**Kick-off: 96-channel benchtop pipetting workstation**

Screening labs with up to 30 plates a day still fill them with hand-held multichannel pipettes. They want a benchtop machine that fills 96 wells at once and has six plate positions, but cannot pay for a full robot. We plan 150 a year at a middle price: cost matters, but not at the expense of dosing.

**It must**
- hold six standard plates, tip boxes or reservoirs (base 127.76 x 85.48 mm), up to 100 mm tall, and serve them all without the user moving them
- draw up to 200 µl in 96 channels (12 x 8, 9 mm pitch), settable in 0.5 µl steps, within 2 % at 100 µl
- pick up and drop its own tips: 57 mm long, 5.2 mm bore, 7 mm collar, 7 to 9.3 N each to seat, tops 72 mm above the base of their box
- reach every well of a 384-well plate in one position
- last five years at 30 tip changes a day, with parts that wear at the tips renewable from outside

**Limits**
- At rest 900 mm wide, 400 mm deep, 620 mm high; up to 1.7 m of bench length while running
- 35 kg, so that two people can lift it
- 230 V through a C14 inlet; rooms at 15 to 30 °C
- Wiped with 70 % ethanol; a spilled plate must not reach drives or mains

**Safety**
- A trapped hand feels no more than 50 N.
- Stop cuts the motors whatever the software does.
- Nothing falls when power fails.

We have CNC mills and lathes, a sheet-metal shop, welding, printing and an assembly room. Outside suppliers offer casting, moulding, extrusion, coating, springs, rubber, electronics and motion parts.

The designer's answer:

**What 96 tips ask of the frame**

Seating the tips sets the loads: 96 x 9.3 N is about 890 N, pressed down on one plate position. Dosing needs far less force but must repeat. At 100 µl, 2 % is 2 µl. So I want a short, stiff loop for the 890 N, and a pump that loses no stroke when it reverses.

**Move the plates, not the head**

Six positions in a row at 133 mm pitch make a deck 800 mm long. A head travelling along a beam would need only that length of bench, but beam and deck would both have to carry 890 N anywhere along 665 mm. Two rows of three lose on depth. At about 95 mm a row, a deck that serves both rows sweeps 285 mm, and a 168 mm column behind it makes 453 mm against 400.

So the head only rises and falls, and the deck slides under it. Its rails travel with it while the four carriages stand still below the head, so the tip force always enters at the same place. The price is bench length: 810 mm with end pieces, plus 671 mm of travel, is 1,481 mm.

A portal would need a post in front of the deck, where the user loads plates. I take a single column behind.

**The loop that carries the press**

The lift can push harder than the tips need, so I size for its stall, about 1,300 N. The force runs from deck and carriages into a 12 mm aluminium saddle, and back into the column. At the column's first screws the saddle sees 1,300 x 82 = 107 N m. On 193 mm of net width that is 23 MPa, or 69 with a factor of 3 at the holes, against a fatigue strength of about 95 MPa.

The column is a 12 mm upright with two 10 mm ribs, 88.5 mm deep. The ribs alone would see under 10 MPa. Two 10 mm arms reach from the lift's slide through slots in the column front to the head. The screw stands 88 mm behind the tips, so each of the four lift carriages, 104 mm apart in height, takes 1,300 x 88 / 104 / 2 = 550 N against a rating of 4.61 kN.

**A lift that pushes 890 N and lets go at 26**

The lift motor gives 1.2 N m x 0.8 x 1.3/2 A = 0.62 N m when running, and the 24:30 belt makes that 0.78 N m at the screw. With a 4 mm lead the thrust is 2π x 0.78 / 0.004 = 1,225 N, or about 1,050 N after losses. Stalled, without the factor of 0.8, it is about 1,300 N. A 12 x 3 trapezoidal screw at 40 % efficiency would give about 650 N, too little. The ball screw can be driven backwards, so the motor has a power-off brake.

That thrust is dangerous to a hand. The head therefore hangs on two shoulder screws from a carrier on the nut, with 4 mm of free travel. Two springs bear 74 N of its estimated 94 N. A hand has to lift the other 20 N, plus 6 N of spring change over 1 mm, and then a sensor drops the motors' relay: 26 N. At the end of the free travel it would be 44 N.

Tip pick-up must override this. A second sensor holds the relay only over the 14 mm of lift travel in which the nozzles enter racked tips, and only with the tip box under the head.

The deck needs no such sensor. Its motor, on an 8 mm pinion radius, stalls at 0.33 N m / 0.008 m = 41 N.

**96 pistons on one plate**

A 3 mm piston moves 7.07 µl per millimetre, so 30 mm sweeps 212 µl. A 5 mm piston would need only 10 mm of stroke, but an axial error of 0.1 mm would then cost 2 µl, the whole allowance. With 3 mm it costs 0.7 µl. One full step of the motor on its 2 mm lead is 0.01 mm, or 0.07 µl.

All pistons hang by their heads in one retainer. Fixing 96 heads singly is slow, and a loose head loses stroke at every reversal. A 3 mm silicone pad, squeezed by 0.5 mm, holds them all on their seats. The drive plate runs on four 8 mm posts. Each piston passes a fixed O-ring of 1 mm cord in a 4.65 mm seat, squeezed 17 %.

Below the stroke come 2 mm of blow-out, then 7 mm in which the retainer pushes four rods and a stripper plate. If a tip takes as much force to strip as to seat, all 96 at once need 890 N, more than the 800 N rating of the pump's motor. The stripper's stepped underside takes lots of 36, 36 and 24, so the peak is 335 N plus springs and seal friction, if each lot lets go before the next is met. I estimate 600 N in all.

The tip seal sits in a groove on the nozzle, open from below. The stripper comes off with four screws and the nozzle plate with eight, and the pump stays closed.

**384 wells with a 96-channel head**

A 384-well plate has half the pitch, so the head must meet it in four positions. The deck's drive gives the offset along the deck. Across it, a loose tray in one nest lets the user push the plate 4.5 mm from one wall to the other. That saves a third motor axis for one plate type.

**Spills, mains and Stop**

The base plate has a kerb round the drive opening and a trough outside it that drains at both sides. The supply stands on 8 mm spacers under a sheet roof, above a slotted floor. Stop is a break contact in the coil of the motors' relay, so it works without the processor, and so does a broken lead.

**Making 150 a year**

No mould or die pays at this volume. Frame, deck and pump plates are milled from aluminium plate. This asks for stock thicknesses, rounded inside corners and holes reachable from few sides. Covers are laser-cut and folded steel, powder-coated; only the base cover has welded corners. Column front and stripper are stainless, since they are wiped and rubbed.

Pistons and nozzles are the exception at 14,400 a year each. Pistons are headed from wire and ground; nozzles are turned, with cone, groove and flange in one chucking, and their 1.6 mm bore, 31 mm long, is drilled from both ends.

I buy rails, ball screw, motors, belt, sensors, seals, screen, supply, inlet and buttons.

**Order of assembly**

1. Fit feet, inlet, buttons, hatch and supply to the base cover.
2. Build the column with rails, slide and lift drive.
3. Join saddle, base plate and column, then lower the deck with its carriages and tighten these, the rear pair against dowels.
4. Set this frame in the base cover and screw it from below.
5. Build the pump from the block upwards, with the stripper last.
6. Mount head plate, pump, head cover, bezel and column cover.

**Check against the brief**

- Six positions, all served: met for plates and reservoirs. Nests are 128.4 x 86.2 mm, and travel exceeds the outer nests by 3 mm at each end. Tips can be picked up in one end nest only, the one with a vane that lets the relay hold: missed for tip boxes elsewhere. Each further tip nest needs its own vane, unless the labs can work with one.
- Ware 100 mm tall: met. It passes under loaded tips, which stand 112 mm above the nests at the upper stop. With the tips on the floor of a 96-well plate, the head's cover reaches 26 mm over the neighbours, 104 mm above the nests. This is why the nozzle plate is 18 mm thick: one of 5 mm would hold nozzles and stripper 13 mm higher and leave the cover at 91 mm, 9 mm too low.
- 200 µl in 0.5 µl steps: met, with 212 µl and 0.07 µl. The 2 % at 100 µl is to be tested by weighing.
- Tip pick-up: met, 1,050 N against 890 N. Dropping is to be tested: the inner lot is pushed only 5 of its 7 mm, which just frees the seal.
- 384 wells: all reached, but the user must shift the plate once by hand. No plate was to be moved, so this is missed there. Would the labs accept this one push, or pay for a driven tray?
- Five years: 37,500 loadings are light work for an 8.8 kN screw, which lasts (8.8/1.3)³ = 310 million turns even at 1,300 N; the life of the seals and of the pump's bronze nut is to be tested. Tip seals renewable with the pump closed: met.
- Size at rest: met, 810 x 340 x 550 mm against 900 x 400 x 620. Bench length: met, 1,481 mm of 1,700.
- Mass: met as modelled, 30 kg of 35.
- 230 V, C14: met. 15 to 30 °C: to be tested.
- Ethanol and spills: to be tested.
- 50 N on a hand: the deck stalls at 41 N and the head trips at 26 N, but the impact of deck and head, and whether the head stops within its last 3 mm of free travel, are to be tested. During tip pick-up there is no such protection: missed there. The head's underside, all round the cylinder block, must become a sprung plate that drops the relay even then; its travel must exceed the head's stopping distance, which is still to be measured.
- Stop without software: met while the button is pressed, as it breaks the coil. But the button is momentary, so the controller's circuit must keep the relay off until Start; this isn't shown yet. Nothing falls: the brake has to hold 94 N x 0.004 m / 2π x 24/30 = 0.05 N m, and its rating must still be specified.
- Price: not costed.

One weak spot remains. With the deck fully out, an estimated 25 N down on its end tips the machine. Outriggers must carry the feet out to near the ends of the resting deck; their stiffness and mass have to be worked out, with 5 kg left for them and the head's sprung underside.

Without power only its motor's detent torque holds the deck. For carrying, a cap screw M4 x 20, which comes in the box with its key, therefore goes through a notch in the deck's front edge into the base plate.

Sprung underside, outriggers and a driven tray are not in the model that follows. I hold back its release until the first two are drawn in, the circuit that keeps the relay off and the brake's rating are specified, and the tray and the tip nests are settled with the labs.

design.py (build123d, millimetres) builds the pieces and their assembly, and ends with product, the parts list, where each made piece names the folder of its shop programs. Its other words: bodies: what moves as one, the first standing still; joins: how the copies of a body hold; joints: a tree, each at 0 in the pose drawn; stops: copies that meet at the end of a range; couples: gears, screws, belts and cables; followers: pushed along until they touch; springs: their two ends; order: each copy with the way it comes from, and how far; show: about six seconds of the product at work; pushed: stays until it is moved on; in_place: wound, tied or threaded where it sits; carries: the load of its use; yearly: how many are made in a year; spec: the ratings, loads, sizes and flows of such a product; harnesses: wires and cables with their ends, holds and runs, cut to length. Part 1 of 4:

FILE: design.py
"""96-channel benchtop pipetting workstation: 200 ul head, sliding deck with six nests."""
from math import acos, asin, cos, degrees, pi, radians, sin, sqrt, tan

from build123d import *


UP, DOWN, LEFT, RIGHT, FRONT, BACK = (0, 0, 1), (0, 0, -1), (-1, 0, 0), (1, 0, 0), (0, -1, 0), (0, 1, 0)


def grid(xs, ys):
    return [(x, y) for y in ys for x in xs]


def row(count, pitch, middle=0):
    return [middle + (k - (count - 1) / 2) * pitch for k in range(count)]


def square(side, x=0, y=0):
    return grid(row(2, side, x), row(2, side, y))


# Screw holes, dowels and sheet
CLEAR = {2.5: 2.9, 3: 3.4, 4: 4.5, 5: 5.5}
COUNTERBORE = {2.5: (4.8, 2.7), 3: (6, 3.5), 5: (9.5, 5.5)}
COUNTERSINK = {2.5: 5.7, 3: 6.8, 5: 11.3}
TAPPED = {2.5: 8, 3: 10, 4: 12, 5: 17}  # depth of blind holes
PRESS, STOP_PRESS, THREAD_RELIEF = 0.02, 0.03, 1.1
DOWEL_D, DOWEL_L, FLAG_IN = 3, 12, 4.5  # the same pin locates plates and breaks the plunger sensor's beam
STOP_D, STOP_L, LIFT_STOP_D, LIFT_STOP_L = 6, 26, 12, 35  # the lift's stops bear its stalled motor
WASHER = {3: (3.2, 7, 0.5), 5: (5.3, 10, 1)}  # bore, outside, thickness
SHEET, SEAM, COVER_FIT, CLINCH_HOLE = 1.5, 0.3, 0.8, 4.2
CLIP_T, CLIP_W, CLIP_H, CLIP_LEG = 1.2, 10, 2.6, 8  # nylon P-clips: band, width, both legs, and from the cable to the screw
VANE_L, VANE_H, VANE_T, VANE_FOOT, VANE_HOLES = 14, 9, 1, 14.5, grid(row(2, 7), [11])  # it stays in its sensor up to the hard stop

# Labware: SBS plate, wells 96, pitch 9, tip 200
SBS_L, SBS_W, SBS_R, PITCH = 127.76, 85.48, 3.2, 9
CHANNELS = grid(row(12, PITCH), row(8, PITCH))
TIP_L, TIP_COLLAR, TIP_TAPER, TIP_SEAT, TIP_BOX_H = 57, 8, 0.07, 7, 64
TIP_FORCE, LIFT_OUT = 890, 20  # newtons that seat 96 tips; rise that frees a plate from its nest
SHIFT, TRAY_H, TRAY_FLOOR, TRAY_FOOT, TRAY_PLAY = PITCH / 2, 10.5, 8, 3, 0.1  # the offset tray reaches the second rows of 384 wells
LEAF, LEAF_T, LEAF_BITE, LEAF_TAB, LEAF_FLARE, LEAF_LEAD = (52, 5), 0.5, 0.5, 6, 25, 5  # its spring presses the plate with 4 N
LEAF_X, LEAF_KNEE, LEAF_BOLTS = SBS_L / 2 - LEAF_BITE, TRAY_H + 0.5, grid(row(2, 8), [5.3])

# Base
BASE_W, BASE_FRONT, BASE_BACK, FOOT_H, KNEE_Z = 260, -102, 232, 15, 50
BASE_Z, BASE_T, BEVEL, SADDLE_T = 85, 10, 9, 12
FLOOR_Z, SADDLE_Z, TABLE_Z = FOOT_H + SHEET, BASE_Z - SADDLE_T, BASE_Z + BASE_T
TABLE_FRONT = BASE_FRONT + TABLE_Z - BEVEL - KNEE_Z  # the base plate's bevel carries the cover's slope on
FEET = grid(row(2, 228), (-84, 196))
PILLAR_D, PILLARS = 16, grid(row(2, 230), (-47, 217))
SADDLE_W, SADDLE_BOLTS = 204, grid(row(2, 184), [-47])
RIM_Z, LIP_Y, GASKET_W, GASKET_T = BASE_Z - 1, -58, 6, 1.5  # the cover's rim and front lip squeeze a foam tape by a third
OPENING, HATCH_Y, HATCH_LAP = (172, 250), 70, 12  # service opening in the floor
HATCH_BOLTS = grid(row(2, OPENING[0] + HATCH_LAP), row(3, 110, HATCH_Y))
BUTTON_XS, BUTTON_Z, BUTTON_HOLE, BUTTON_TRAVEL = (50, 90), 72, 16.2, 2.5
STANDBY_Y, WALL_Z = 20, 50  # third button, in the right wall
INLET_X, INLET_CUT, INLET_PITCH = 80, (27.5, 47.5), 40  # C14 inlet in the back wall
INLET_PINS = {"L": (7, -15.5), "N": (-7, -15.5), "PE": (0, -11.5)}
BUTTON_TABS = {"common": (-4, 0), "closed": (0, 0), "open": (4, 0), "lamp +": (0, -4), "lamp -": (0, 4)}
SUPPLY_AT, SUPPLY_HOLES, TERMINAL_YS = (-18, 125), grid(row(2, 105), row(2, 77)), row(7, 9.5, -12.25)
SUPPLY_BOLTS = [(SUPPLY_AT[0] + x, SUPPLY_AT[1] + y) for x, y in SUPPLY_HOLES]
SPACER_L, MAINS_D, MAINS_STUD = 8, 6, (70, 130)  # the supply stands clear of the drained floor
SUPPLY_Z = FOOT_H + SPACER_L
GUARD_XS, GUARD_W, GUARD_H, GUARD_FOOT = (-84, 56), 106, 45, 14  # a roof over the supply and its terminals
GUARD_BOLTS = grid(row(2, 110, sum(GUARD_XS) / 2), row(2, GUARD_W + GUARD_FOOT + 2, SUPPLY_AT[1]))
EARTH_STUDS, FRAME_EARTH, RING_T = [(20, 215), (-75, 215)], (-60, 172), 0.8  # the inlet's earth, and the frame's
RING_Z, ROCKER_AT, ROCKER_THROW = FLOOR_Z + 3.2, (0, 14, 1.4), 18
VENT, FLOOR_VENTS = (50, 4), grid(row(2, 70), row(8, 10)) + grid([SUPPLY_AT[0]], row(6, 10, SUPPLY_AT[1]))  # they also drain
RELIEF = 3.2  # bend relief under the base cover's welded corners
CABLE_WINDOW, CABLE_WINDOW_Y, WINDOW_R, COLLAR_W, COLLAR_H = (96, 45), 182.5, 7, 4, 5

# The inlet's two-pole switch: in each stem of the rocker a sprung plunger tips a contact blade over an edge
ROCKER_HEEL, ROCKER_WELL, ROCKER_PIVOT, POLE_YS, POLE_W = (8.2, -3), (19.2, 13), (1.6, 15), row(2, 7), 4.6
STEM, STEM_L, CLICK_D, CLICK_L, CLICK_PLAY, CLICK_TRAVEL = (5.5, 4.2), 12, 2.5, 6, 0.1, 1
CLICK_WIRE, CLICK_FITTED, CLICK_FREE, CLICK_RATE, CLICK_FORCE = 0.25, 8, 12, 0.4, 3  # the springs, and the newtons at the rocker's end
BLADE, BLADE_T, BLADE_TILT, FULCRUM, FULCRUM_H, CONTACT_X = (17, 4), 0.6, 12, 15, 3, 8  # the edge lies behind the rocker's axis
LUG_H, LUG_PLAY = 5, 0.03  # by its lugs the stem forces a stuck blade over
ROCKER_LEAN, BLADE_LEAN = radians(ROCKER_THROW / 2), radians(BLADE_TILT)
STEM_LEAN = ROCKER_LEAN + BLADE_LEAN
WELL_FLOOR = ROCKER_AT[2] + ROCKER_HEEL[1] * cos(ROCKER_LEAN) - ROCKER_HEEL[0] * sin(ROCKER_LEAN)  # the rocker's heels stop on it
CLICK_REACH = (FULCRUM * cos(BLADE_LEAN) - BLADE_T - CLICK_D / 2) / cos(STEM_LEAN)  # from the axis to the centre of the plunger's nose
LUG_X = STEM_L * sin(STEM_LEAN) + STEM[0] / 2 * cos(STEM_LEAN) - FULCRUM * sin(BLADE_LEAN) + LUG_PLAY

# Deck: six SBS nests
DECK_L, DECK_W, DECK_T, DECK_Z, END_T, END_DROP, END_CHAMFER = 800, 102, 10, 100.5, 5, 4.5, 2
NESTS, NEST_L, NEST_W, NEST_DEPTH, LEAD_IN = row(6, 133), 128.4, 86.2, 2.5, 0.6
NEST_Z, DECK_TRAVEL = DECK_Z + DECK_T - NEST_DEPTH, NESTS[-1] + 3
TRAY_NEST = [(NEST_L - SBS_L) / 2], SBS_W + SHIFT  # its middle and width
TONGUE, TONGUE_T, TONGUE_YS = 10, 3, row(2, 62)
END_XS, UNDER_NEST = row(2, DECK_L - TONGUE), DECK_T - NEST_DEPTH - 0.8  # blind threads stop under the nests' floors
RAIL_W, RAIL_H, RAIL_PITCH, RAIL_END, RAIL_WEB, GUIDE_H, GUIDE_W = 15, 10, 40, 19, 5.5, 16, 32  # miniature profile rail 15
CARRIAGE_HOLES = grid(row(2, 20), row(2, 25))
DECK_RAIL_YS, DECK_RAIL_HOLES = row(2, 34), 20
DECK_RAIL_BOLTS = grid(row(DECK_RAIL_HOLES, RAIL_PITCH), DECK_RAIL_YS)
DECK_CARRIAGES = grid(row(2, 80), DECK_RAIL_YS)  # they stand still under the head
DECK_CARRIAGE_BOLTS = [(x + u, y + v) for x, y in DECK_CARRIAGES for u, v in CARRIAGE_HOLES]
GUIDE_DOWELS = [(x, y + (GUIDE_W + DOWEL_D) / 2) for x, y in DECK_CARRIAGES if y > 0]  # the rear carriages lie against them
DECK_STOPS = grid(row(2, DECK_L - 2 * DECK_TRAVEL - STOP_D), [-39.5])
MODULE, TEETH, BACKLASH, FACE, HUB_L, HUB_D = 0.8, 20, 0.06, 6, 7.5, 13.5  # rack and pinion
PINION_Y, PINION_Z, PITCH_R, RACK_GAPS, RACK_L, RACK_W = 34.5, BASE_Z + 1.5, MODULE * TEETH / 2, 279, 710, 8
RACK_Y = PINION_Y + PITCH_R
RACK_BOLTS = grid(row(7, 114), [47])
NEMA17, NEMA23 = (42.3, 31, 2, 22), (56.4, 47.14, 1.6, 38.1)  # side, hole pitch, height and diameter of the boss
MOTOR_FLANGE = 5  # NEMA 23 is bolted through it
DECK_MOTOR_BOLTS = square(NEMA17[1], 0, PINION_Y)
SENSOR_PITCH, SENSOR_BEAM, LEAD_HOLE, LEAD_MOUTH, DECK_SENSOR_Y = 19, 11, 12, 14, -35  # slotted sensors and cable holes
DECK_SENSOR_BOLTS = grid(row(2, SENSOR_PITCH), [DECK_SENSOR_Y])
DECK_VANE_BOLTS = [(NESTS[0] + u, DECK_SENSOR_Y - v) for u, v in VANE_HOLES]
DRIVE_WINDOW, KERB_W, KERB_H, MOAT_W, TROUGH_FLOOR = (142, 89), 2.5, 3, 8, 2.5  # the deck drips outside the kerb, and the trough drains at both sides
KERB = [size + 2 * KERB_W for size in DRIVE_WINDOW]
TROUGH_YS, SEAT_DEPTH = (DECK_SENSOR_Y - 3, KERB[1] / 2 + MOAT_W), BASE_Z + GUIDE_H - DECK_Z
RAIL_SEATS = [(y - RAIL_W / 2 - 1, y + RAIL_W / 2) for y in DECK_RAIL_YS]  # each rail lies against the rear shoulder
RACK_SEAT = (RACK_Y - MODULE - 1, RACK_Y - MODULE + RACK_W)  # so does the rack
DECK_LOCK = [(103, -50)]  # for carrying, a screw M4x20 holds the deck by a notch in its front edge, outside the kerb

# Column
COLUMN_W, COLUMN_FRONT, COLUMN_BACK, COLUMN_R, CAP_Z, CAP_T, SPIGOT = 138, 62, 230, 25, 540, 10, 10
INSIDE_FRONT, INSIDE_BACK = COLUMN_FRONT + SHEET, COLUMN_BACK - SHEET
ARM_XS, SLOT_W, SLOT_ZS = row(2, 68), 12, (185, 490)
PLATE_T, UPRIGHT_T, UPRIGHT_W, UPRIGHT_Y, FRAME_H = 10, 12, 112, 136, 400
UPRIGHT_BACK, TOP_Z, FRAME_MID = UPRIGHT_Y + UPRIGHT_T, TABLE_Z + FRAME_H, TABLE_Z + FRAME_H / 2
RIB_END_YS, UPRIGHT_END_XS, RIB_XS = (82, 122), row(2, 50), row(2, UPRIGHT_W + PLATE_T)
FRAME_BOLTS = grid(RIB_XS, RIB_END_YS) + grid(UPRIGHT_END_XS, [UPRIGHT_Y + UPRIGHT_T / 2])
COLUMN_DOWELS, COLUMN_DOWEL_IN = grid(row(2, 88), [UPRIGHT_Y + UPRIGHT_T / 2]), 7  # from the saddle into the upright
RIB_BOLTS = grid([UPRIGHT_Y + UPRIGHT_T / 2], row(3, 175, FRAME_MID))
FRONT_BOLTS = grid(RIB_XS, row(2, 380, FRAME_MID))
CLEAT, COVER_XS = 12, row(2, 60)
CLEAT_BOLTS = grid(row(2, 36), [INSIDE_BACK - CLEAT / 2])
COVER_BOLTS = grid(COVER_XS, (TABLE_Z + CLEAT / 2, TOP_Z + PLATE_T / 2, CAP_Z - SPIGOT / 2))
COVER_VENTS = grid([0], row(6, 10, 180) + row(6, 10, 450))
BOARD_W, BOARD_H, BOARD_T, BOARD_Z, STANDOFF = 100, 110, 1.6, 190, 8
BOARD_BOLTS = grid(row(2, BOARD_W - 10), row(2, BOARD_H - 10, BOARD_Z))

# Lift: ball screw 12 x 4, HTD 3M belt, stepper with a brake
LIFT, LIFT_LEAD, SCREW_Y, SCREW_L, SHOULDER_Z = (-98, 20), 4, 88, 230, TOP_Z - 29
PULLEY_TEETH, BELT_CENTRES, TENSION, BELT_Z, PULLEY_MID = (30, 24), 94.5, 8, TOP_Z + 18, 13.85
MOTOR_PULLEY_Z, SCREW_PULLEY_Z = row(2, 2 * PULLEY_MID, BELT_Z)  # the ends of their hubs: one points down, one up
LIFT_MOTOR_Y = SCREW_Y + BELT_CENTRES
LIFT_MOTOR_BOLTS, SUPPORT_PITCH, BALL_NUT_PITCH = square(NEMA23[1], 0, LIFT_MOTOR_Y), 42 / sqrt(2), 32 / sqrt(2)
SLIDE_Z, SLIDE_H, BRACKET_T = 376, 144, 16  # middle and height of arms and carriage plate
SLIDE_Y, BRACKET_TOP, ARM_INSIDE = UPRIGHT_Y - GUIDE_H - PLATE_T, SLIDE_Z + BRACKET_T / 2, ARM_XS[1] - PLATE_T / 2
LIFT_RAIL_Z, LIFT_RAIL_HOLES = 330.5, 7
LIFT_RAIL_BOLTS = grid(ARM_XS, row(LIFT_RAIL_HOLES, RAIL_PITCH, LIFT_RAIL_Z))
LIFT_CARRIAGES = grid(ARM_XS, row(2, 104, SLIDE_Z))
LIFT_CARRIAGE_BOLTS = [(x + v, z + u) for x, z in LIFT_CARRIAGES for u, v in CARRIAGE_HOLES]
LIFT_STOPS = [(0, z + end) for z, end in zip(row(2, SLIDE_H + LIFT_STOP_D, SLIDE_Z), LIFT)]
ARM_ZS, BRACKET_BOLTS = row(4, 40, SLIDE_Z), grid(row(2, 32, SCREW_Y), [SLIDE_Z])
ARM_DOWELS = grid([ARM_XS[1]], row(2, 80, SLIDE_Z))  # the nut bracket spaces the left arm from the right one
CABLE_HOLE, LOOP_Y, LOOP_D, TIE_H, RIB_CLIP_Z, ARM_CLIP_Z = (47, 482), 96, 10, 4, 290, 346
CLIP_Y = LOOP_Y - LOOP_D / 2 - CLIP_LEG
LIFT_VANE_Z, PICK_UP = 356, -74  # middle of the lift's travel in which the nozzles enter racked tips
LIFT_VANE_BOLTS = [(v, LIFT_VANE_Z + u) for u, v in VANE_HOLES]
LIFT_SENSOR_Z, PICK_UP_SENSOR_Z = LIFT_VANE_Z + LIFT[1], LIFT_VANE_Z + PICK_UP
LIFT_SENSOR_BOLTS = grid(row(2, SENSOR_PITCH), (LIFT_SENSOR_Z, PICK_UP_SENSOR_Z))

# Overload: the head hangs on two shoulder screws from the nut's carrier, and springs bear 74 N of its 94. At 26 N under it the
# carrier runs on and trips a sensor, which drops the motors' relay. Only with the tip box under the head, and the nozzles less
# than 3 above its tips, does the relay hold, so that the carrier lands and presses
FREE_TRAVEL, TRIP, CARRIER_T, HANGERS, NUT_BORE, OVERLOAD_PIN_L = 4, 1, 16, grid(row(2, 42), [0]), 24.5, 30
BALANCE_D, BALANCE_WIRE, BALANCE_L = 8.4, 1, 14
CARRIER_Z, OVERLOAD_FLAG = BRACKET_TOP + FREE_TRAVEL, (ARM_INSIDE - SENSOR_BEAM, -7)
BALL_NUT_Z, OVERLOAD_Y, OVERLOAD_Z = CARRIER_Z + CARRIER_T, SCREW_Y + OVERLOAD_FLAG[1], CARRIER_Z + FLAG_IN - OVERLOAD_PIN_L - TRIP
OVERLOAD_BOLTS = grid(row(2, SENSOR_PITCH, OVERLOAD_Y), [OVERLOAD_Z])

# Head
HEAD_W, HEAD_H, HEAD_Z, HEAD_R, HEAD_LOW_R = 190, 200, 302, 15, 4.5
HEAD_FRONT, HEAD_SEAM, HEAD_BACK, BEZEL_LIP, BEZEL_EDGE, BEZEL_FLOOR = -71, -39, 59, 2, 1.2, 13
WINDOW, SCREEN, SCREEN_T, SCREEN_Z = (156, 88), (165, 100), 8, 435
STRAP, STRAP_XS, STRAP_PITCH, SCREEN_SOCKET = (14, 120), row(2, 136), 110, (-45, 25)
PAD, PAD_T, STRAP_Y = (12, 90), 2, HEAD_FRONT + BEZEL_FLOOR  # foam of 3 mm under the straps, squeezed by a third
STRAP_BOLTS, SCREEN_Y = grid(STRAP_XS, row(2, STRAP_PITCH, SCREEN_Z)), STRAP_Y - PAD_T
BACK_Y, BACK_T, PUMP_FRONT, PUMP_W = 40, 12, -36, 172
STAYS, STAY_D, STAY_STUD, STAY_L = grid(row(2, 177), (316, 476)), 8, 6, BACK_Y - HEAD_SEAM - BEZEL_LIP
HEAD_VENTS, HEAD_VENT_D = grid(row(10, 14), [490]), 9.5  # air rises past the pump and leaves behind
HOOD_BOLTS = grid((-80, -64, 64, 80), [BACK_Y + BACK_T / 2])

# Pump: pistons of 3 mm sweep 212 ul in 30 mm
BLOCK, BLOCK_Z, BLOCK_H, STACK, STACK_T = (112, 76), 281, 45, (108, 72), 5
NOZZLE_PLATE_T = 18  # keeps the head's cover above 100 mm ware beside a 96-well plate
SEAL_Z, STRIPPER_Z, HOOD_GAP = BLOCK_Z + BLOCK_H, BLOCK_Z - NOZZLE_PLATE_T - STACK_T, BLOCK[0] + 2
TIP_Z = STRIPPER_Z - 1
CONE_D, CONE_L, NOZZLE_BORE, FLANGE_D, FLANGE_T = 4.75, 10, 1.6, 6.8, 1.5  # tip cone 200
NOSE_D, NOSE_L = 3.5, 1  # the nose finds a tip that stands 0.8 off
GROOVE_D, GROOVE_ZS = 3.25, (1.8, 3.1)  # from the nozzle's end; its ring seals and grips the tip, squeezed 15%
NOZZLE_SEAT, GLAND, GLAND_MOUTH = (5.8, 0.75), (4.65, 1.15), 5.05  # rings squeezed 25% and 17%, in seats 83% full
NOZZLE_L, SHANK_D = BLOCK_Z - TIP_Z + TIP_SEAT, CONE_D + TIP_TAPER * CONE_L
STROKE, BLOW_OUT, EJECT, DRAWN = 30, 2, 7, 20
STRIPPER_STEPS = {0.5: (10, 6), 1: (6, 4)}  # depth: columns and rows; the tips come off in three lots
SEAL_T, RETAINER_T, DRIVE_T, CHEEK_H, POST_D, POST_BORE, PLUNGER_NUT_L = 12, 5, 12, 100, 35, 12, 20
PLUNGER = (-DRAWN - BLOW_OUT - EJECT, STROKE - DRAWN)
CHEEK_Z = SEAL_Z + SEAL_T
RETAINER_Z, BRIDGE_Z = CHEEK_Z - PLUNGER[0], CHEEK_Z + CHEEK_H
DRIVE_Z = RETAINER_Z + RETAINER_T
POST_Z, PUMP_TOP = DRIVE_Z + DRIVE_T, BRIDGE_Z + PLATE_T
POST_H = round(PUMP_TOP - NEMA23[2] - PLUNGER[1] - PLUNGER_NUT_L - POST_Z, 1)  # the nut stops on the motor's boss
PISTON_D, PISTON_NOSE, PISTON_L, PISTON_HEAD, PISTON_HEAD_T, PISTON_GUIDE = 3, 2.4, 58, 5, 3, 3.15
PISTON_SEAT, PISTON_PAD, PISTON_PAD_T, PAD_SQUEEZE = 1.75, (106, 70), 3, 0.5  # the pad holds each head on its seat with about 17 N
PAD_ROOM, LAND_D = PISTON_HEAD_T - PISTON_SEAT + PISTON_PAD_T - PAD_SQUEEZE, 5.5  # the pad bulges between the heads
PLUNGER_D, PLUNGER_LEAD, PLUNGER_L = 8, 2, 53
ROD_D, ROD_STUD, ROD_L, CAP_D, CAP_SLEEVE, CAP_HEAD, CAP_THREAD = 4, 5, NOZZLE_PLATE_T + BLOCK_H, 6, 4.6, 7, 8
CAP_L, SPRING_WIRE, SPRING_Z, SPRING_L = SEAL_T + EJECT, 0.6, SEAL_Z - EJECT, SEAL_T + 2 * EJECT - CAP_HEAD
TOMMY_D, TOMMY_Z = 2, CAP_L - 3  # a bar through the cap tightens it on its rod
ROD_FLATS, ROD_KEY, ROD_SLOT = 3.4, 1, (6, 3.5)  # the rods can't turn in the stripper, so it unscrews from below
CLAMPS = grid(row(3, 5 * PITCH), row(2, 6 * PITCH)) + grid(row(2, 6 * PITCH), [0])  # between the channels
RODS, DOWELS, POST_BOLTS = grid(row(2, 8 * PITCH), row(2, 4 * PITCH)), grid(row(2, 10 * PITCH), [0]), square(2 * PITCH)
SHAFTS, BUSH_D, CHEEK_XS, CHEEK_YS = grid(row(2, 124), row(2, 50)), 12, row(2, 158), (-24, 14)
PUMP_ZS = row(3, 38, CHEEK_Z + CHEEK_H / 2)
CHEEK_DOWEL_Y, CHEEK_DOWEL_Z = sum(CHEEK_YS) / 2, sum(PUMP_ZS[1:]) / 2
PLUNGER_SENSOR_X = CHEEK_XS[0] + PLATE_T / 2
PLUNGER_FLAG, PLUNGER_SENSOR_Z, CABLE_Z = (PLUNGER_SENSOR_X + SENSOR_BEAM, 0), POST_Z + PLUNGER[1] + 6, PUMP_TOP + TIE_H + LOOP_D / 2


def rect(xs, ys, r=0, mode=Mode.ADD):
    """A rectangle between two x and two y."""
    with Locations((sum(xs) / 2, sum(ys) / 2)):
        size = xs[1] - xs[0], ys[1] - ys[0]
        return RectangleRounded(*size, r, mode=mode) if r else Rectangle(*size, mode=mode)


def slab(xs, ys, zs, r=0, mode=Mode.ADD):
    """That rectangle, extruded between two heights."""
    with BuildSketch(Plane.XY.offset(zs[0])) as outline:
        rect(xs, ys, r)
    extrude(outline.sketch, zs[1] - zs[0], dir=UP, mode=mode)


def pocket(xs, ys, zs, r=0):
    slab(xs, ys, zs, r, Mode.SUBTRACT)


def turned(*profile):
    """A profile of (diameter, z), revolved about z."""
    with BuildSketch(Plane.XZ) as half:
        Polygon(*[(d / 2, z) for d, z in profile], align=None)
    revolve(half.sketch.faces(), Axis.Z)


def about(size, middle=0):
    return row(2, size, middle)


def facing(point, out):
    return Plane(point, z_dir=out).location


def drill(points, z, d, depth=None, out=UP):
    """Holes from a face that looks toward out; without a depth they are blind threads."""
    with Locations(*[facing((x, y, z), out) for x, y in points]):
        Cylinder(d / 2, depth or TAPPED[d], align=(Align.CENTER, Align.CENTER, Align.MAX), mode=Mode.SUBTRACT)


def counterbore(points, z, m, depth, out=UP):
    drill(points, z, CLEAR[m], depth, out)
    drill(points, z, *COUNTERBORE[m], out)


def countersink(points, z, m, out=UP):
    with Locations(*[facing((x, y, z), out) for x, y in points]):
        CounterSinkHole(CLEAR[m] / 2, COUNTERSINK[m] / 2, counter_sink_angle=90)


def eased(points, z, d, depth, mouth):
    """Holes from above with a lead-in."""
    with Locations(*[(x, y, z) for x, y in points]):
        CounterSinkHole(d / 2, mouth / 2, depth, counter_sink_angle=90)


def dowel_seats(points, z, out=UP):
    drill(points, z, DOWEL_D - PRESS, DOWEL_L - FLAG_IN + 1, out)


def folded(t, r, *points):
    """Section of a sheet with this middle line and inside radius r."""
    with BuildSketch() as strip:
        with BuildLine():
            FilletPolyline(*points, radius=r + t / 2)
        trace(line_width=t)
    return strip.sketch


def lead_holes(points, t):
    """Holes for cables through a plate, with both edges eased."""
    for z, out in (t, UP), (0, DOWN):
        with Locations(*[facing((x, y, z), out) for x, y in points]):
            CounterSinkHole(LEAD_HOLE / 2, LEAD_MOUTH / 2, counter_sink_angle=90)


def above(z0, points):
    """Points of a standing plate, with their heights counted from its own origin."""
    return [(u, z - z0) for u, z in points]


# ---------------------------------------------------------------- base and deck

def make_base_cover():  # its corners are welded and dressed
    knee, rim, x = KNEE_Z - FOOT_H, RIM_Z - FOOT_H, BASE_W / 2
    with BuildPart() as cover:
        with BuildSketch(Plane.YZ) as strip:  # lip, slope, front, floor and back
            top, mitre = BASE_FRONT + rim - knee, SHEET * tan(pi / 8)
            outside = [(top, rim), (BASE_FRONT, knee), (BASE_FRONT, 0), (BASE_BACK, 0)]
            inside = [(BASE_BACK - SHEET, SHEET), (BASE_FRONT + SHEET, SHEET), (BASE_FRONT + SHEET, knee - mitre), (top + mitre, rim - SHEET)]
            Polygon((LIP_Y, rim), *outside, (BASE_BACK, rim), (BASE_BACK - SHEET, rim), *inside, (LIP_Y, rim - SHEET), align=None)
            for corners, r in (outside, 2 * SHEET), (inside, SHEET):
                fillet([strip.vertices().sort_by_distance((*corner, 0))[0] for corner in corners], r)
        extrude(amount=x - SHEET, both=True)
        with Locations(*grid(about(BASE_W), [(BASE_FRONT + BASE_BACK) / 2])):
            Box(2 * RELIEF, BASE_BACK - BASE_FRONT, 2 * RELIEF, mode=Mode.SUBTRACT)
        with BuildSketch(Plane.XZ.offset(RELIEF - BASE_BACK)) as channel:  # bends of the side walls
            rect((-x, x), (0, RELIEF))
            fillet(channel.vertices().group_by(Axis.Y)[0], 2 * SHEET)
            rect(about(BASE_W - 2 * SHEET), (SHEET, rim), SHEET, Mode.SUBTRACT)
        extrude(amount=BASE_BACK - BASE_FRONT - 2 * RELIEF)
        with BuildSketch(Plane.YZ.offset(-x), Plane.YZ.offset(x - SHEET)):
            Polygon((BASE_FRONT, RELIEF), (BASE_BACK, RELIEF), (BASE_BACK, rim), (top, rim), (BASE_FRONT, knee), align=None)
        extrude(amount=SHEET)
        pocket(about(OPENING[0]), about(OPENING[1], HATCH_Y), (0, SHEET), 3)
        drill(FEET + PILLARS, SHEET, CLEAR[5], SHEET)
        drill(HATCH_BOLTS, SHEET, CLINCH_HOLE, SHEET)
        drill(EARTH_STUDS, SHEET, 4, SHEET)
        drill(grid(BUTTON_XS, [BASE_FRONT + BUTTON_Z - KNEE_Z]), BUTTON_Z - FOOT_H, BUTTON_HOLE, 2, (0, -1, 1))
        drill([(x, STANDBY_Y)], WALL_Z - FOOT_H, BUTTON_HOLE, 2, RIGHT)
        drill(grid(about(INLET_PITCH, INLET_X), [BASE_BACK]), WALL_Z - FOOT_H, CLEAR[3], 2, BACK)
        pocket(about(INLET_CUT[0], INLET_X), about(4, BASE_BACK), about(INLET_CUT[1], WALL_Z - FOOT_H))
    return cover.part


def make_hatch():  # it carries the supply, and opens the way to buttons, deck motor and carriage screws
    with BuildPart() as hatch:
        with BuildSketch():
            rect(about(OPENING[0] + 2 * HATCH_LAP), about(OPENING[1] + 2 * HATCH_LAP, HATCH_Y), 8)
            with Locations(*FLOOR_VENTS):
                SlotOverall(*VENT, mode=Mode.SUBTRACT)
        extrude(amount=SHEET)
        drill(HATCH_BOLTS + SUPPLY_BOLTS + GUARD_BOLTS, SHEET, CLEAR[3], SHEET)
        drill([MAINS_STUD], SHEET, 4, SHEET)
    return hatch.part


def make_supply_guard():
    walls, feet = about(GUARD_W - SHEET, SUPPLY_AT[1]), about(GUARD_W + 2 * GUARD_FOOT, SUPPLY_AT[1])
    low, high = SHEET / 2, GUARD_H - SHEET / 2
    hat = folded(SHEET, SHEET, (feet[0], low), (walls[0], low), (walls[0], high), (walls[1], high), (walls[1], low), (feet[1], low))
    with BuildPart() as guard:
        extrude(Plane.YZ.offset(GUARD_XS[0]) * hat, GUARD_XS[1] - GUARD_XS[0], dir=RIGHT)
        drill(GUARD_BOLTS, SHEET, CLINCH_HOLE, SHEET)
    return guard.part


def make_pillar():
    length = BASE_Z - FLOOR_Z
    with BuildPart() as pillar:
        turned((0, 0), (PILLAR_D, 0), (PILLAR_D, length), (0, length))
        chamfer(pillar.edges().filter_by(GeomType.CIRCLE), 0.5)
        drill([(0, 0)], length, 5)
        drill([(0, 0)], 0, 5, out=DOWN)
    return pillar.part


def make_base_plate():
    with BuildPart() as plate:
        slab(about(BASE_W), (TABLE_FRONT, BASE_BACK), (0, BASE_T))
        chamfer(plate.edges().group_by(Axis.Z)[-1].sort_by(Axis.Y)[0], BEVEL)
        pocket(about(BASE_W), TROUGH_YS, (TROUGH_FLOOR, BASE_T))  # way for rails, rack and vane
        pocket(about(KERB[0] + 2 * MOAT_W), (-TROUGH_YS[1], 0), (TROUGH_FLOOR, BASE_T), 2 * WINDOW_R)
        slab(*map(about, KERB), (TROUGH_FLOOR, TROUGH_FLOOR + KERB_H), WINDOW_R + KERB_W)
        pocket(*map(about, DRIVE_WINDOW), (0, BASE_T), WINDOW_R)  # carriages and pinion
        pocket(*map(about, CABLE_WINDOW, (0, CABLE_WINDOW_Y)), (0, BASE_T), WINDOW_R)
        countersink(PILLARS, BASE_T, 5)
        drill(FRAME_BOLTS, BASE_T, CLEAR[5], BASE_T)
        drill(COLUMN_DOWELS, BASE_T, STOP_D + 0.1, BASE_T)
        drill(SADDLE_BOLTS, BASE_T, 5, BASE_T)
        drill([*CLEAT_BOLTS, FRAME_EARTH], BASE_T, 4, BASE_T)
        drill(DECK_LOCK, BASE_T, 4, 7)
    return plate.part


def make_cable_collar():  # keeps what creeps under the column out of the cable window
    with BuildPart() as collar:
        with BuildSketch():
            RectangleRounded(*[size + 2 * COLLAR_W for size in CABLE_WINDOW], WINDOW_R + COLLAR_W)
            RectangleRounded(*CABLE_WINDOW, WINDOW_R, mode=Mode.SUBTRACT)
        extrude(amount=COLLAR_H)
    return collar.part


def make_saddle():  # leads the tip-loading force from the deck's carriages into the column
    with BuildPart() as saddle:
        slab(about(SADDLE_W), (LIP_Y + 2, 152), (0, SADDLE_T), 6)
        drill(FRAME_BOLTS + SADDLE_BOLTS, SADDLE_T, CLEAR[5], SADDLE_T)
        counterbore(DECK_CARRIAGE_BOLTS, 0, 3, SADDLE_T, DOWN)
        counterbore(DECK_MOTOR_BOLTS, SADDLE_T, 3, SADDLE_T)
        drill([(0, PINION_Y)], SADDLE_T, NEMA17[3] + 0.04, SADDLE_T)  # the motor's register sets the mesh
        drill(DECK_STOPS + COLUMN_DOWELS, SADDLE_T, STOP_D - STOP_PRESS, SADDLE_T)
        dowel_seats(GUIDE_DOWELS, SADDLE_T)
        drill(DECK_SENSOR_BOLTS, SADDLE_T, 3, SADDLE_T)
        lead_holes([(0, DECK_SENSOR_Y)], SADDLE_T)
    return saddle.part


def nests(part, xs, width, top):
    """SBS nests with relieved corners and a lead-in."""
    for x in xs:
        pocket(about(NEST_L, x), about(width), (top - NEST_DEPTH, top), 3)
    chamfer([e for wire in part.faces().sort_by(Axis.Z)[-1].inner_wires() for e in wire.edges()], LEAD_IN)
    drill([p for x in xs for p in grid(about(NEST_L - 4, x), about(width - 4))], top, 6, NEST_DEPTH)


def make_deck():
    with BuildPart() as deck:
        slab(about(DECK_L), about(DECK_W), (0, DECK_T))
        nests(deck, NESTS, NEST_W, DECK_T)
        for ys in *RAIL_SEATS, RACK_SEAT:
            pocket(about(DECK_L), ys, (0, SEAT_DEPTH))
        drill(DECK_RAIL_BOLTS, SEAT_DEPTH, 3, UNDER_NEST - SEAT_DEPTH, DOWN)
        drill(RACK_BOLTS, SEAT_DEPTH, 3, 8, DOWN)
        pocket(about(VANE_L + 7, NESTS[0]), (DECK_SENSOR_Y - VANE_FOOT - 0.2, DECK_SENSOR_Y + 2), (0, VANE_T), 3.5)
        drill(DECK_VANE_BOLTS, VANE_T, 3, UNDER_NEST - VANE_T, DOWN)
        drill(grid(END_XS, TONGUE_YS), 0, 3, UNDER_NEST, DOWN)
        drill(DECK_LOCK, DECK_T, CLEAR[4], DECK_T)
    return deck.part


def make_deck_end():
    with BuildPart() as end:
        slab(about(DECK_W), (-END_DROP, DECK_T), (0, END_T))
        chamfer(end.edges().filter_by(Axis.Y).group_by(Axis.Z)[-1], END_CHAMFER)
        for y in TONGUE_YS:  # two tongues reach under the deck
            slab(about(TONGUE, y), (-TONGUE_T, 0), (-TONGUE, 0))
        countersink(grid(TONGUE_YS, [-TONGUE_T]), -TONGUE / 2, 3, FRONT)
    return end.part


def make_vane():  # it moves along x
    angle = folded(VANE_T, VANE_T, (0, VANE_H), (0, VANE_T / 2), (VANE_FOOT, VANE_T / 2))
    with BuildPart() as vane:
        extrude(Plane.YZ * angle, VANE_L / 2, both=True)
        drill(VANE_HOLES, VANE_T, CLEAR[3], VANE_T)
    return vane.part


def make_rack():  # its pitch line is the x axis
    half = lambda y: pi * MODULE / 4 + BACKLASH / 2 - y * tan(radians(20))
    tip, root = -MODULE, 1.25 * MODULE
    with BuildPart() as rack:
        with BuildSketch():
            rect(about(RACK_L), (tip, tip + RACK_W))
            with GridLocations(pi * MODULE, 1, RACK_GAPS, 1):
                Polygon((-half(tip), tip), (half(tip), tip), (half(root), root), (-half(root), root), align=None, mode=Mode.SUBTRACT)
        extrude(amount=FACE)
        drill(above(RACK_Y, RACK_BOLTS), FACE, CLEAR[3], FACE)
    return rack.part


def make_pinion():
    base, root, tip = PITCH_R * cos(radians(20)), PITCH_R - 1.25 * MODULE, PITCH_R + MODULE
    involute = lambda r: tan(acos(base / r)) - acos(base / r)
    half = lambda r: (pi * MODULE / 2 - BACKLASH) / (2 * PITCH_R) + involute(PITCH_R) - involute(max(r, base))
    point = lambda r: (r * cos(half(r)), -r * sin(half(r)))
    with BuildSketch() as tooth:
        with BuildLine():
            Line((0, 0), point(base))
            Spline([point(base + (tip - base) * (k / 5) ** 2) for k in range(6)])
            mirror(about=Plane.XZ)
            CenterArc((0, 0), tip, -degrees(half(tip)), 2 * degrees(half(tip)))
        make_face()
    with BuildPart() as pinion:
        with BuildSketch(Plane.XY.offset(HUB_L)):
            Circle(root)
            with PolarLocations(0, TEETH):
                add(tooth.sketch)
        extrude(amount=FACE, dir=UP)
        turned((0, 0), (HUB_D, 0), (HUB_D, HUB_L), (0, HUB_L))
        drill([(0, 0)], 0, 5, HUB_L + FACE, DOWN)
        drill([(HUB_D / 2, 0)], HUB_L / 2, 3, HUB_D / 2, RIGHT)
    return pinion.part


def make_offset_tray():  # its foot fills a nest; the plate lies against the left wall, and is pushed to the front or the rear one
    with BuildPart() as tray:
        slab(about(NEST_L - TRAY_PLAY), about(NEST_W - TRAY_PLAY), (0, TRAY_FOOT), SBS_R)
        slab(about(NEST_L + 4.6), about(SBS_W + SHIFT + 4), (TRAY_FOOT, TRAY_H), 2)
        nests(tray, *TRAY_NEST, TRAY_H)
        pocket((LEAF_X, NEST_L), about(LEAF[0] + 14), (0, TRAY_H), 6.5)
        drill([(LEAF_X, y) for y, _ in LEAF_BOLTS], LEAF_BOLTS[0][1], 2.5, out=RIGHT)
    return tray.part


def make_tray_spring():  # two arms, each with a flared tab that the plate pushes aside
    low, high = about(LEAF[1], LEAF_BOLTS[0][1])
    knee = Vector(LEAF_T / 2, LEAF_KNEE)
    blade = folded(LEAF_T, 4 * LEAF_T, (LEAF_T / 2, low), knee, knee + Vector(0, LEAF_LEAD).rotate(Axis.Z, -LEAF_FLARE))
    with BuildPart() as spring:
        extrude(Plane.XZ * blade, LEAF[0] / 2, both=True)
        pocket((0, LEAF_LEAD), about(LEAF[0] - 2 * LEAF_TAB), (high, 2 * TRAY_H))
        drill([(LEAF_T, y) for y, _ in LEAF_BOLTS], LEAF_BOLTS[0][1], CLEAR[2.5], LEAF_T, RIGHT)
    return spring.part


# ---------------------------------------------------------------- column and lift

def make_upright():
    t, mid = UPRIGHT_T, UPRIGHT_T / 2
    with BuildPart() as upright:
        slab(about(UPRIGHT_W), about(FRAME_H), (0, t))
        drill(above(FRAME_MID, LIFT_RAIL_BOLTS + BOARD_BOLTS + LIFT_SENSOR_BOLTS), t, 3, t)
        drill(above(FRAME_MID, LIFT_STOPS), t, LIFT_STOP_D - STOP_PRESS, t)
        lead_holes(above(FRAME_MID, [(0, LIFT_SENSOR_Z), (0, PICK_UP_SENSOR_Z), CABLE_HOLE]), t)
        drill([(x, -FRAME_H / 2) for x, _ in COLUMN_DOWELS], mid, STOP_D + PRESS, COLUMN_DOWEL_IN + 3, FRONT)
        for s in -1, 1:
            drill(grid(UPRIGHT_END_XS, [s * FRAME_H / 2]), mid, 5, out=(0, s, 0))
            drill([(s * UPRIGHT_W / 2, z - FRAME_MID) for _, z in RIB_BOLTS], mid, 5, out=(s, 0, 0))
    return upright.part


def make_rib():  # the same at both ends, so that it serves left and right
    with BuildPart() as rib:
        slab((INSIDE_FRONT, UPRIGHT_BACK + 4), about(FRAME_H), (0, PLATE_T))
        counterbore(above(FRAME_MID, RIB_BOLTS), PLATE_T, 5, PLATE_T)
        drill([(CLIP_Y, RIB_CLIP_Z - FRAME_MID)], PLATE_T, 4, PLATE_T)
        drill([(INSIDE_FRONT, z - FRAME_MID) for _, z in FRONT_BOLTS[::2]], PLATE_T / 2, 3, out=LEFT)
        for s in -1, 1:
            drill(grid(RIB_END_YS, [s * FRAME_H / 2]), PLATE_T / 2, 5, out=(0, s, 0))
    return rib.part


def column_outline(side=0, front=0, back=0):
    """The column's section, set in from its outside."""
    with BuildSketch() as outline:
        rect(about(COLUMN_W - 2 * side), (COLUMN_FRONT + front, COLUMN_BACK - back))
        fillet(outline.vertices().group_by(Axis.Y)[-1], COLUMN_R - back)
    return outline.sketch


def make_top_plate():
    with BuildPart() as plate:
        extrude(column_outline(SHEET + SEAM, SHEET + SEAM, SHEET), PLATE_T)
        with BuildSketch():  # the motor slides back to tension the belt
            with Locations(*LIFT_MOTOR_BOLTS):
                SlotCenterToCenter(TENSION, CLEAR[5], rotation=90)
            with Locations((0, LIFT_MOTOR_Y)):
                SlotCenterToCenter(TENSION, NEMA23[3] + 0.4, rotation=90)
        extrude(amount=PLATE_T, mode=Mode.SUBTRACT)
        drill([(0, SCREW_Y)], PLATE_T, 26, PLATE_T)
        drill(square(SUPPORT_PITCH, 0, SCREW_Y), PLATE_T, 4, PLATE_T)
        drill(FRAME_BOLTS, PLATE_T, CLEAR[5], PLATE_T)
        drill(grid(COVER_XS, [INSIDE_BACK]), PLATE_T / 2, 3, out=BACK)
    return plate.part


def make_cleat():
    with BuildPart() as cleat:
        slab(about(76), about(CLEAT), (0, CLEAT))
        drill([(x, 0) for x, _ in CLEAT_BOLTS], CLEAT, CLEAR[4], CLEAT)
        drill(grid(COVER_XS, [CLEAT / 2]), CLEAT / 2, 3, CLEAT, BACK)
    return cleat.part


def make_column_front():
    with BuildPart() as front:
        slab(about(COLUMN_W - 2 * (SHEET + SEAM)), (SEAM, CAP_Z - TABLE_Z - SEAM), (0, SHEET))
        for x in ARM_XS:
            pocket(about(SLOT_W, x), [z - TABLE_Z for z in SLOT_ZS], (0, SHEET), 1.5)
        drill(above(TABLE_Z, FRONT_BOLTS), SHEET, CLEAR[3], SHEET)
    return front.part


def make_column_cover():
    with BuildPart() as cover:
        with BuildSketch(Plane.XY.offset(SEAM)):
            add(column_outline())
            add(column_outline(SHEET, 0, SHEET), mode=Mode.SUBTRACT)
        extrude(amount=CAP_Z - TABLE_Z - SEAM)
        with BuildSketch(Plane.XZ.offset(-COLUMN_BACK)):
            with Locations(*above(TABLE_Z, COVER_BOLTS)):
                Circle(CLEAR[3] / 2)
            with Locations(*above(TABLE_Z, COVER_VENTS)):
                SlotOverall(*VENT)
        extrude(amount=SHEET, mode=Mode.SUBTRACT)
    return cover.part


def make_column_cap():
    with BuildPart() as cap:
        extrude(column_outline(), CAP_T)
        chamfer(cap.edges().group_by(Axis.Z)[-1], BEVEL)
        extrude(column_outline(SHEET + SEAM, SHEET + SEAM, SHEET), -SPIGOT)
        pocket(about(COLUMN_W - 16), (COLUMN_FRONT + 8, COLUMN_BACK - 16), (-SPIGOT, 0), 12)
        drill(grid(COVER_XS, [INSIDE_BACK]), -SPIGOT / 2, 3, out=BACK)
    return cap.part


def make_carriage_plate():
    with BuildPart() as plate:
        slab(about(UPRIGHT_W - 8), about(SLIDE_H), (0, PLATE_T))
        counterbore(above(SLIDE_Z, LIFT_CARRIAGE_BOLTS), PLATE_T, 3, PLATE_T)
        counterbore(above(SLIDE_Z, grid(ARM_XS, ARM_ZS)), 0, 5, PLATE_T, DOWN)
        drill(above(SLIDE_Z, ARM_DOWELS), PLATE_T, DOWEL_D + PRESS, PLATE_T)
        drill(above(SLIDE_Z, LIFT_VANE_BOLTS), PLATE_T, 3, PLATE_T)
    return plate.part


def make_arm():  # the left one is turned upside down
    ends = BACK_Y + BACK_T, SLIDE_Y
    with BuildPart() as arm:
        slab(ends, about(SLIDE_H), (0, PLATE_T))
        counterbore(above(SLIDE_Z, BRACKET_BOLTS), PLATE_T, 5, PLATE_T)
        drill(above(SLIDE_Z, OVERLOAD_BOLTS), PLATE_T, 3, PLATE_T)
        drill([(CLIP_Y, SLIDE_Z - ARM_CLIP_Z)], PLATE_T, 4, PLATE_T)
        lead_holes([(OVERLOAD_Y, OVERLOAD_Z - SLIDE_Z)], PLATE_T)
        for y, out in zip(ends, (LEFT, RIGHT)):
            drill(above(SLIDE_Z, grid([y], ARM_ZS)), PLATE_T / 2, 5, out=out)
            dowel_seats([(y, z - SLIDE_Z) for _, z in ARM_DOWELS], PLATE_T / 2, out)
    return arm.part


def make_nut_bracket():
    ends = about(2 * ARM_INSIDE)
    with BuildPart() as bracket:
        slab(ends, about(43), (0, BRACKET_T))
        drill([(0, 0)], BRACKET_T, NUT_BORE + 0.5, BRACKET_T)
        drill(HANGERS, BRACKET_T, 5, BRACKET_T)
        drill([OVERLOAD_FLAG], BRACKET_T, CLEAR[4], BRACKET_T)
        for x, out in zip(ends, (LEFT, RIGHT)):
            drill([(x, y - SCREW_Y) for y, _ in BRACKET_BOLTS], BRACKET_T / 2, 5, 15.5, out)
    return bracket.part


def make_nut_carrier():
    with BuildPart() as carrier:
        slab(about(2 * ARM_INSIDE - 2), about(42), (0, CARRIER_T))
        drill([(0, 0)], CARRIER_T, NUT_BORE, CARRIER_T)
        drill(square(BALL_NUT_PITCH), CARRIER_T, 4, CARRIER_T)
        drill(HANGERS, CARRIER_T, 6.3, CARRIER_T)
        drill(HANGERS, CARRIER_T, BALANCE_D + 0.2, BALANCE_L)
        drill([OVERLOAD_FLAG], 0, DOWEL_D - PRESS, FLAG_IN, DOWN)  # the pin is pressed to the floor, which sets the trip
    return carrier.part


def make_controller():
    with BuildPart() as board:
        slab(about(BOARD_W), about(BOARD_H), (0, BOARD_T))
        drill(above(BOARD_Z, BOARD_BOLTS), BOARD_T, 3.2, BOARD_T)
    return board.part


# ---------------------------------------------------------------- head

def head_outline(inset=0, floor=0):
    """The head seen from the front, set in from its outside."""
    with BuildSketch() as outline:
        rect(about(HEAD_W - 2 * inset), (floor or inset, HEAD_H - inset))
        fillet(outline.vertices().group_by(Axis.Y)[-1], HEAD_R - inset)
        fillet(outline.vertices().group_by(Axis.Y)[0], HEAD_LOW_R - (floor or inset))
    return outline.sketch


def make_head_plate():
    with BuildPart() as plate:
        extrude(head_outline(SHEET + COVER_FIT, SHEET), BACK_T)
        counterbore(above(HEAD_Z, grid(ARM_XS, ARM_ZS)), BACK_T, 5, BACK_T)
        drill(above(HEAD_Z, grid(CHEEK_XS, PUMP_ZS)), BACK_T, CLEAR[5], BACK_T)
        drill(above(HEAD_Z, STAYS), BACK_T, CLEAR[4], BACK_T)
        drill(above(HEAD_Z, ARM_DOWELS + grid(CHEEK_XS, [CHEEK_DOWEL_Z])), BACK_T, DOWEL_D + PRESS, BACK_T)
        drill(above(HEAD_Z, HEAD_VENTS), BACK_T, HEAD_VENT_D, BACK_T)
        lead_holes(grid(ARM_XS, [CABLE_Z - HEAD_Z]), BACK_T)
        drill([(x, SHEET) for x, _ in HOOD_BOLTS], BACK_T / 2, 3, out=FRONT)
    return plate.part


def make_head_cover():
    with BuildPart() as cover:
        with BuildSketch():
            add(head_outline())
            add(head_outline(SHEET), mode=Mode.SUBTRACT)
            Rectangle(HOOD_GAP, 4 * SHEET, mode=Mode.SUBTRACT)
        extrude(amount=HEAD_BACK - HEAD_SEAM - SEAM)
        drill([(x, 0) for x, _ in HOOD_BOLTS], HEAD_BACK - HOOD_BOLTS[0][1], CLEAR[3], SHEET, FRONT)
    return cover.part

def make_bezel():
    depth, middle = HEAD_SEAM - HEAD_FRONT, SCREEN_Z - HEAD_Z
    floor = depth - BEZEL_FLOOR
    with BuildPart() as bezel:
        extrude(head_outline(), depth)
        chamfer(bezel.edges().group_by(Axis.Z)[-1], BEZEL_EDGE)
        with BuildSketch():  # the lip inside the cover is left out at the bottom, clear of the cylinder block's front
            add(head_outline(SHEET + COVER_FIT))
            rect(about(HEAD_W), (0, 8), mode=Mode.SUBTRACT)
        extrude(amount=-BEZEL_LIP)
        pocket(about(SCREEN[0] + 2), (6, HEAD_H - 6), (-BEZEL_LIP, floor), 8.5)
        pocket(about(SCREEN[0] + 0.6), about(SCREEN[1] + 0.6, middle), (floor, floor + PAD_T + SCREEN_T), 4.3)
        pocket(about(WINDOW[0]), about(WINDOW[1], middle), (floor, depth), 4.1)  # corner radius
        drill(above(HEAD_Z, STRAP_BOLTS), floor, 4, 9, DOWN)
        drill(above(HEAD_Z, STAYS), -BEZEL_LIP, 4, out=DOWN)
    return bezel.part


def make_screen_strap():
    with BuildPart() as strap:
        slab(about(STRAP[0]), about(STRAP[1]), (0, SHEET), 2)
        drill(grid([0], about(STRAP_PITCH)), SHEET, CLEAR[4], SHEET)
    return strap.part


def stud(m, length):
    """Profile of a threaded end, from its tip at z = -length to its relief at the shoulder."""
    return [(0, -length), (m - 1, -length), (m, 0.5 - length), (m, -THREAD_RELIEF), (0.75 * m, -THREAD_RELIEF), (0.75 * m, 0)]


def make_bezel_spacer():
    with BuildPart() as stay:
        turned(*stud(4, STAY_STUD), (STAY_D, 0), (STAY_D, STAY_L), (0, STAY_L))
        drill([(0, 0)], STAY_L, 4)
    return stay.part


# ---------------------------------------------------------------- pump

def make_cylinder_block():
    with BuildPart() as block:
        slab(about(BLOCK[0]), about(BLOCK[1]), (0, BLOCK_H))
        drill(CHANNELS, BLOCK_H, PISTON_D + 0.3, BLOCK_H)
        eased(CHANNELS, BLOCK_H, *GLAND, GLAND_MOUTH)  # piston seals
        drill(CHANNELS, 0, *NOZZLE_SEAT, DOWN)  # nozzle seals
        drill(RODS, BLOCK_H, ROD_D + 0.2, BLOCK_H)
        drill(RODS, BLOCK_H, CAP_D + 0.3, EJECT)  # spring seats
        for z, out in (0, DOWN), (BLOCK_H, UP):
            drill(CLAMPS, z, 2.5, out=out)
            dowel_seats(DOWELS, z, out)
    return block.part


def make_nozzle():  # tip cone 200
    cone = lambda z: (CONE_D + TIP_TAPER * z, z - NOZZLE_L)
    groove = [cone(GROOVE_ZS[0]), *[(GROOVE_D, z - NOZZLE_L) for z in GROOVE_ZS], cone(GROOVE_ZS[1])]
    with BuildPart() as nozzle:
        turned((NOZZLE_BORE, 0), (NOZZLE_BORE, -NOZZLE_L), (NOSE_D, -NOZZLE_L), cone(NOSE_L), *groove, cone(CONE_L),
               (SHANK_D, -FLANGE_T), (FLANGE_D, -FLANGE_T), (FLANGE_D, 0))
    return nozzle.part


def make_nozzle_plate():  # clamps the nozzles' flanges on their seals
    with BuildPart() as plate:
        slab(about(STACK[0]), about(STACK[1]), (0, NOZZLE_PLATE_T))
        drill(CHANNELS, NOZZLE_PLATE_T, 5.6, NOZZLE_PLATE_T)
        drill(CHANNELS, NOZZLE_PLATE_T, FLANGE_D + 0.2, FLANGE_T)
        drill(RODS, NOZZLE_PLATE_T, ROD_D + 0.2, NOZZLE_PLATE_T)
        drill(DOWELS, NOZZLE_PLATE_T, DOWEL_D + PRESS, NOZZLE_PLATE_T)
        counterbore(CLAMPS, 0, 2.5, NOZZLE_PLATE_T, DOWN)
    return plate.part


def make_stripper():
    with BuildPart() as plate:
        slab(about(STACK[0]), about(STACK[1]), (0, STACK_T))
        for depth, (columns, rows) in STRIPPER_STEPS.items():
            pocket(about(columns * PITCH), about(rows * PITCH), (0, depth), 5.5)
        drill(CHANNELS, STACK_T, 5.9, STACK_T)
        countersink(RODS, min(STRIPPER_STEPS), 2.5, DOWN)
        with BuildSketch(Plane.XY.offset(STACK_T)), Locations(*RODS):
            SlotOverall(*ROD_SLOT)
        extrude(amount=-ROD_KEY, mode=Mode.SUBTRACT)
    return plate.part


def make_push_rod():
    with BuildPart() as rod:
        turned((0, -ROD_KEY), (ROD_D, -ROD_KEY), (ROD_D, ROD_L), *[(d, ROD_L - z) for d, z in reversed(stud(3, ROD_STUD))])
        for y in about(ROD_FLATS + ROD_D):
            pocket(about(ROD_D), about(ROD_D, y), (-ROD_KEY, ROD_KEY))
        drill([(0, 0)], -ROD_KEY, 2.5, out=DOWN)
    return rod.part


def make_rod_cap():  # seats and guides the spring; its sleeve stops on the block
    neck = CAP_L - CAP_HEAD
    with BuildPart() as cap:
        turned((0, 0), (CAP_SLEEVE, 0), (CAP_SLEEVE, neck), (CAP_D, neck), (CAP_D, CAP_L), (0, CAP_L))
        drill([(0, 0)], 0, 3, CAP_THREAD, DOWN)
        drill([(CAP_D / 2, 0)], TOMMY_Z, TOMMY_D, CAP_D, RIGHT)
    return cap.part


def make_coil_spring(d, wire, length):
    with BuildPart() as spring:
        turned((d - 2 * wire, 0), (d, 0), (d, length), (d - 2 * wire, length))
    return spring.part


def pump_plate(t):
    slab(about(PUMP_W), (PUMP_FRONT, BACK_Y - 0.5), (0, t), 3)
    drill(grid(CHEEK_XS, CHEEK_YS), t, CLEAR[5], t)
    drill(SHAFTS, t, CLEAR[4], t)


def make_seal_plate():  # keeps the piston seals in, guides the pistons and carries the block
    with BuildPart() as plate:
        pump_plate(SEAL_T)
        eased(CHANNELS, SEAL_T, PISTON_GUIDE, SEAL_T, GLAND_MOUTH)
        drill(RODS, SEAL_T, CAP_D + 0.5, SEAL_T)
        drill(DOWELS + grid(CHEEK_XS, [CHEEK_DOWEL_Y]), SEAL_T, DOWEL_D + PRESS, SEAL_T)
        counterbore(CLAMPS, SEAL_T, 2.5, SEAL_T)
    return plate.part


def make_piston():
    with BuildPart() as piston:
        turned((0, -PISTON_L), (PISTON_NOSE, -PISTON_L), (PISTON_D, 1 - PISTON_L), (PISTON_D, 0),
               (PISTON_HEAD, 0), (PISTON_HEAD, PISTON_HEAD_T), (0, PISTON_HEAD_T))
    return piston.part
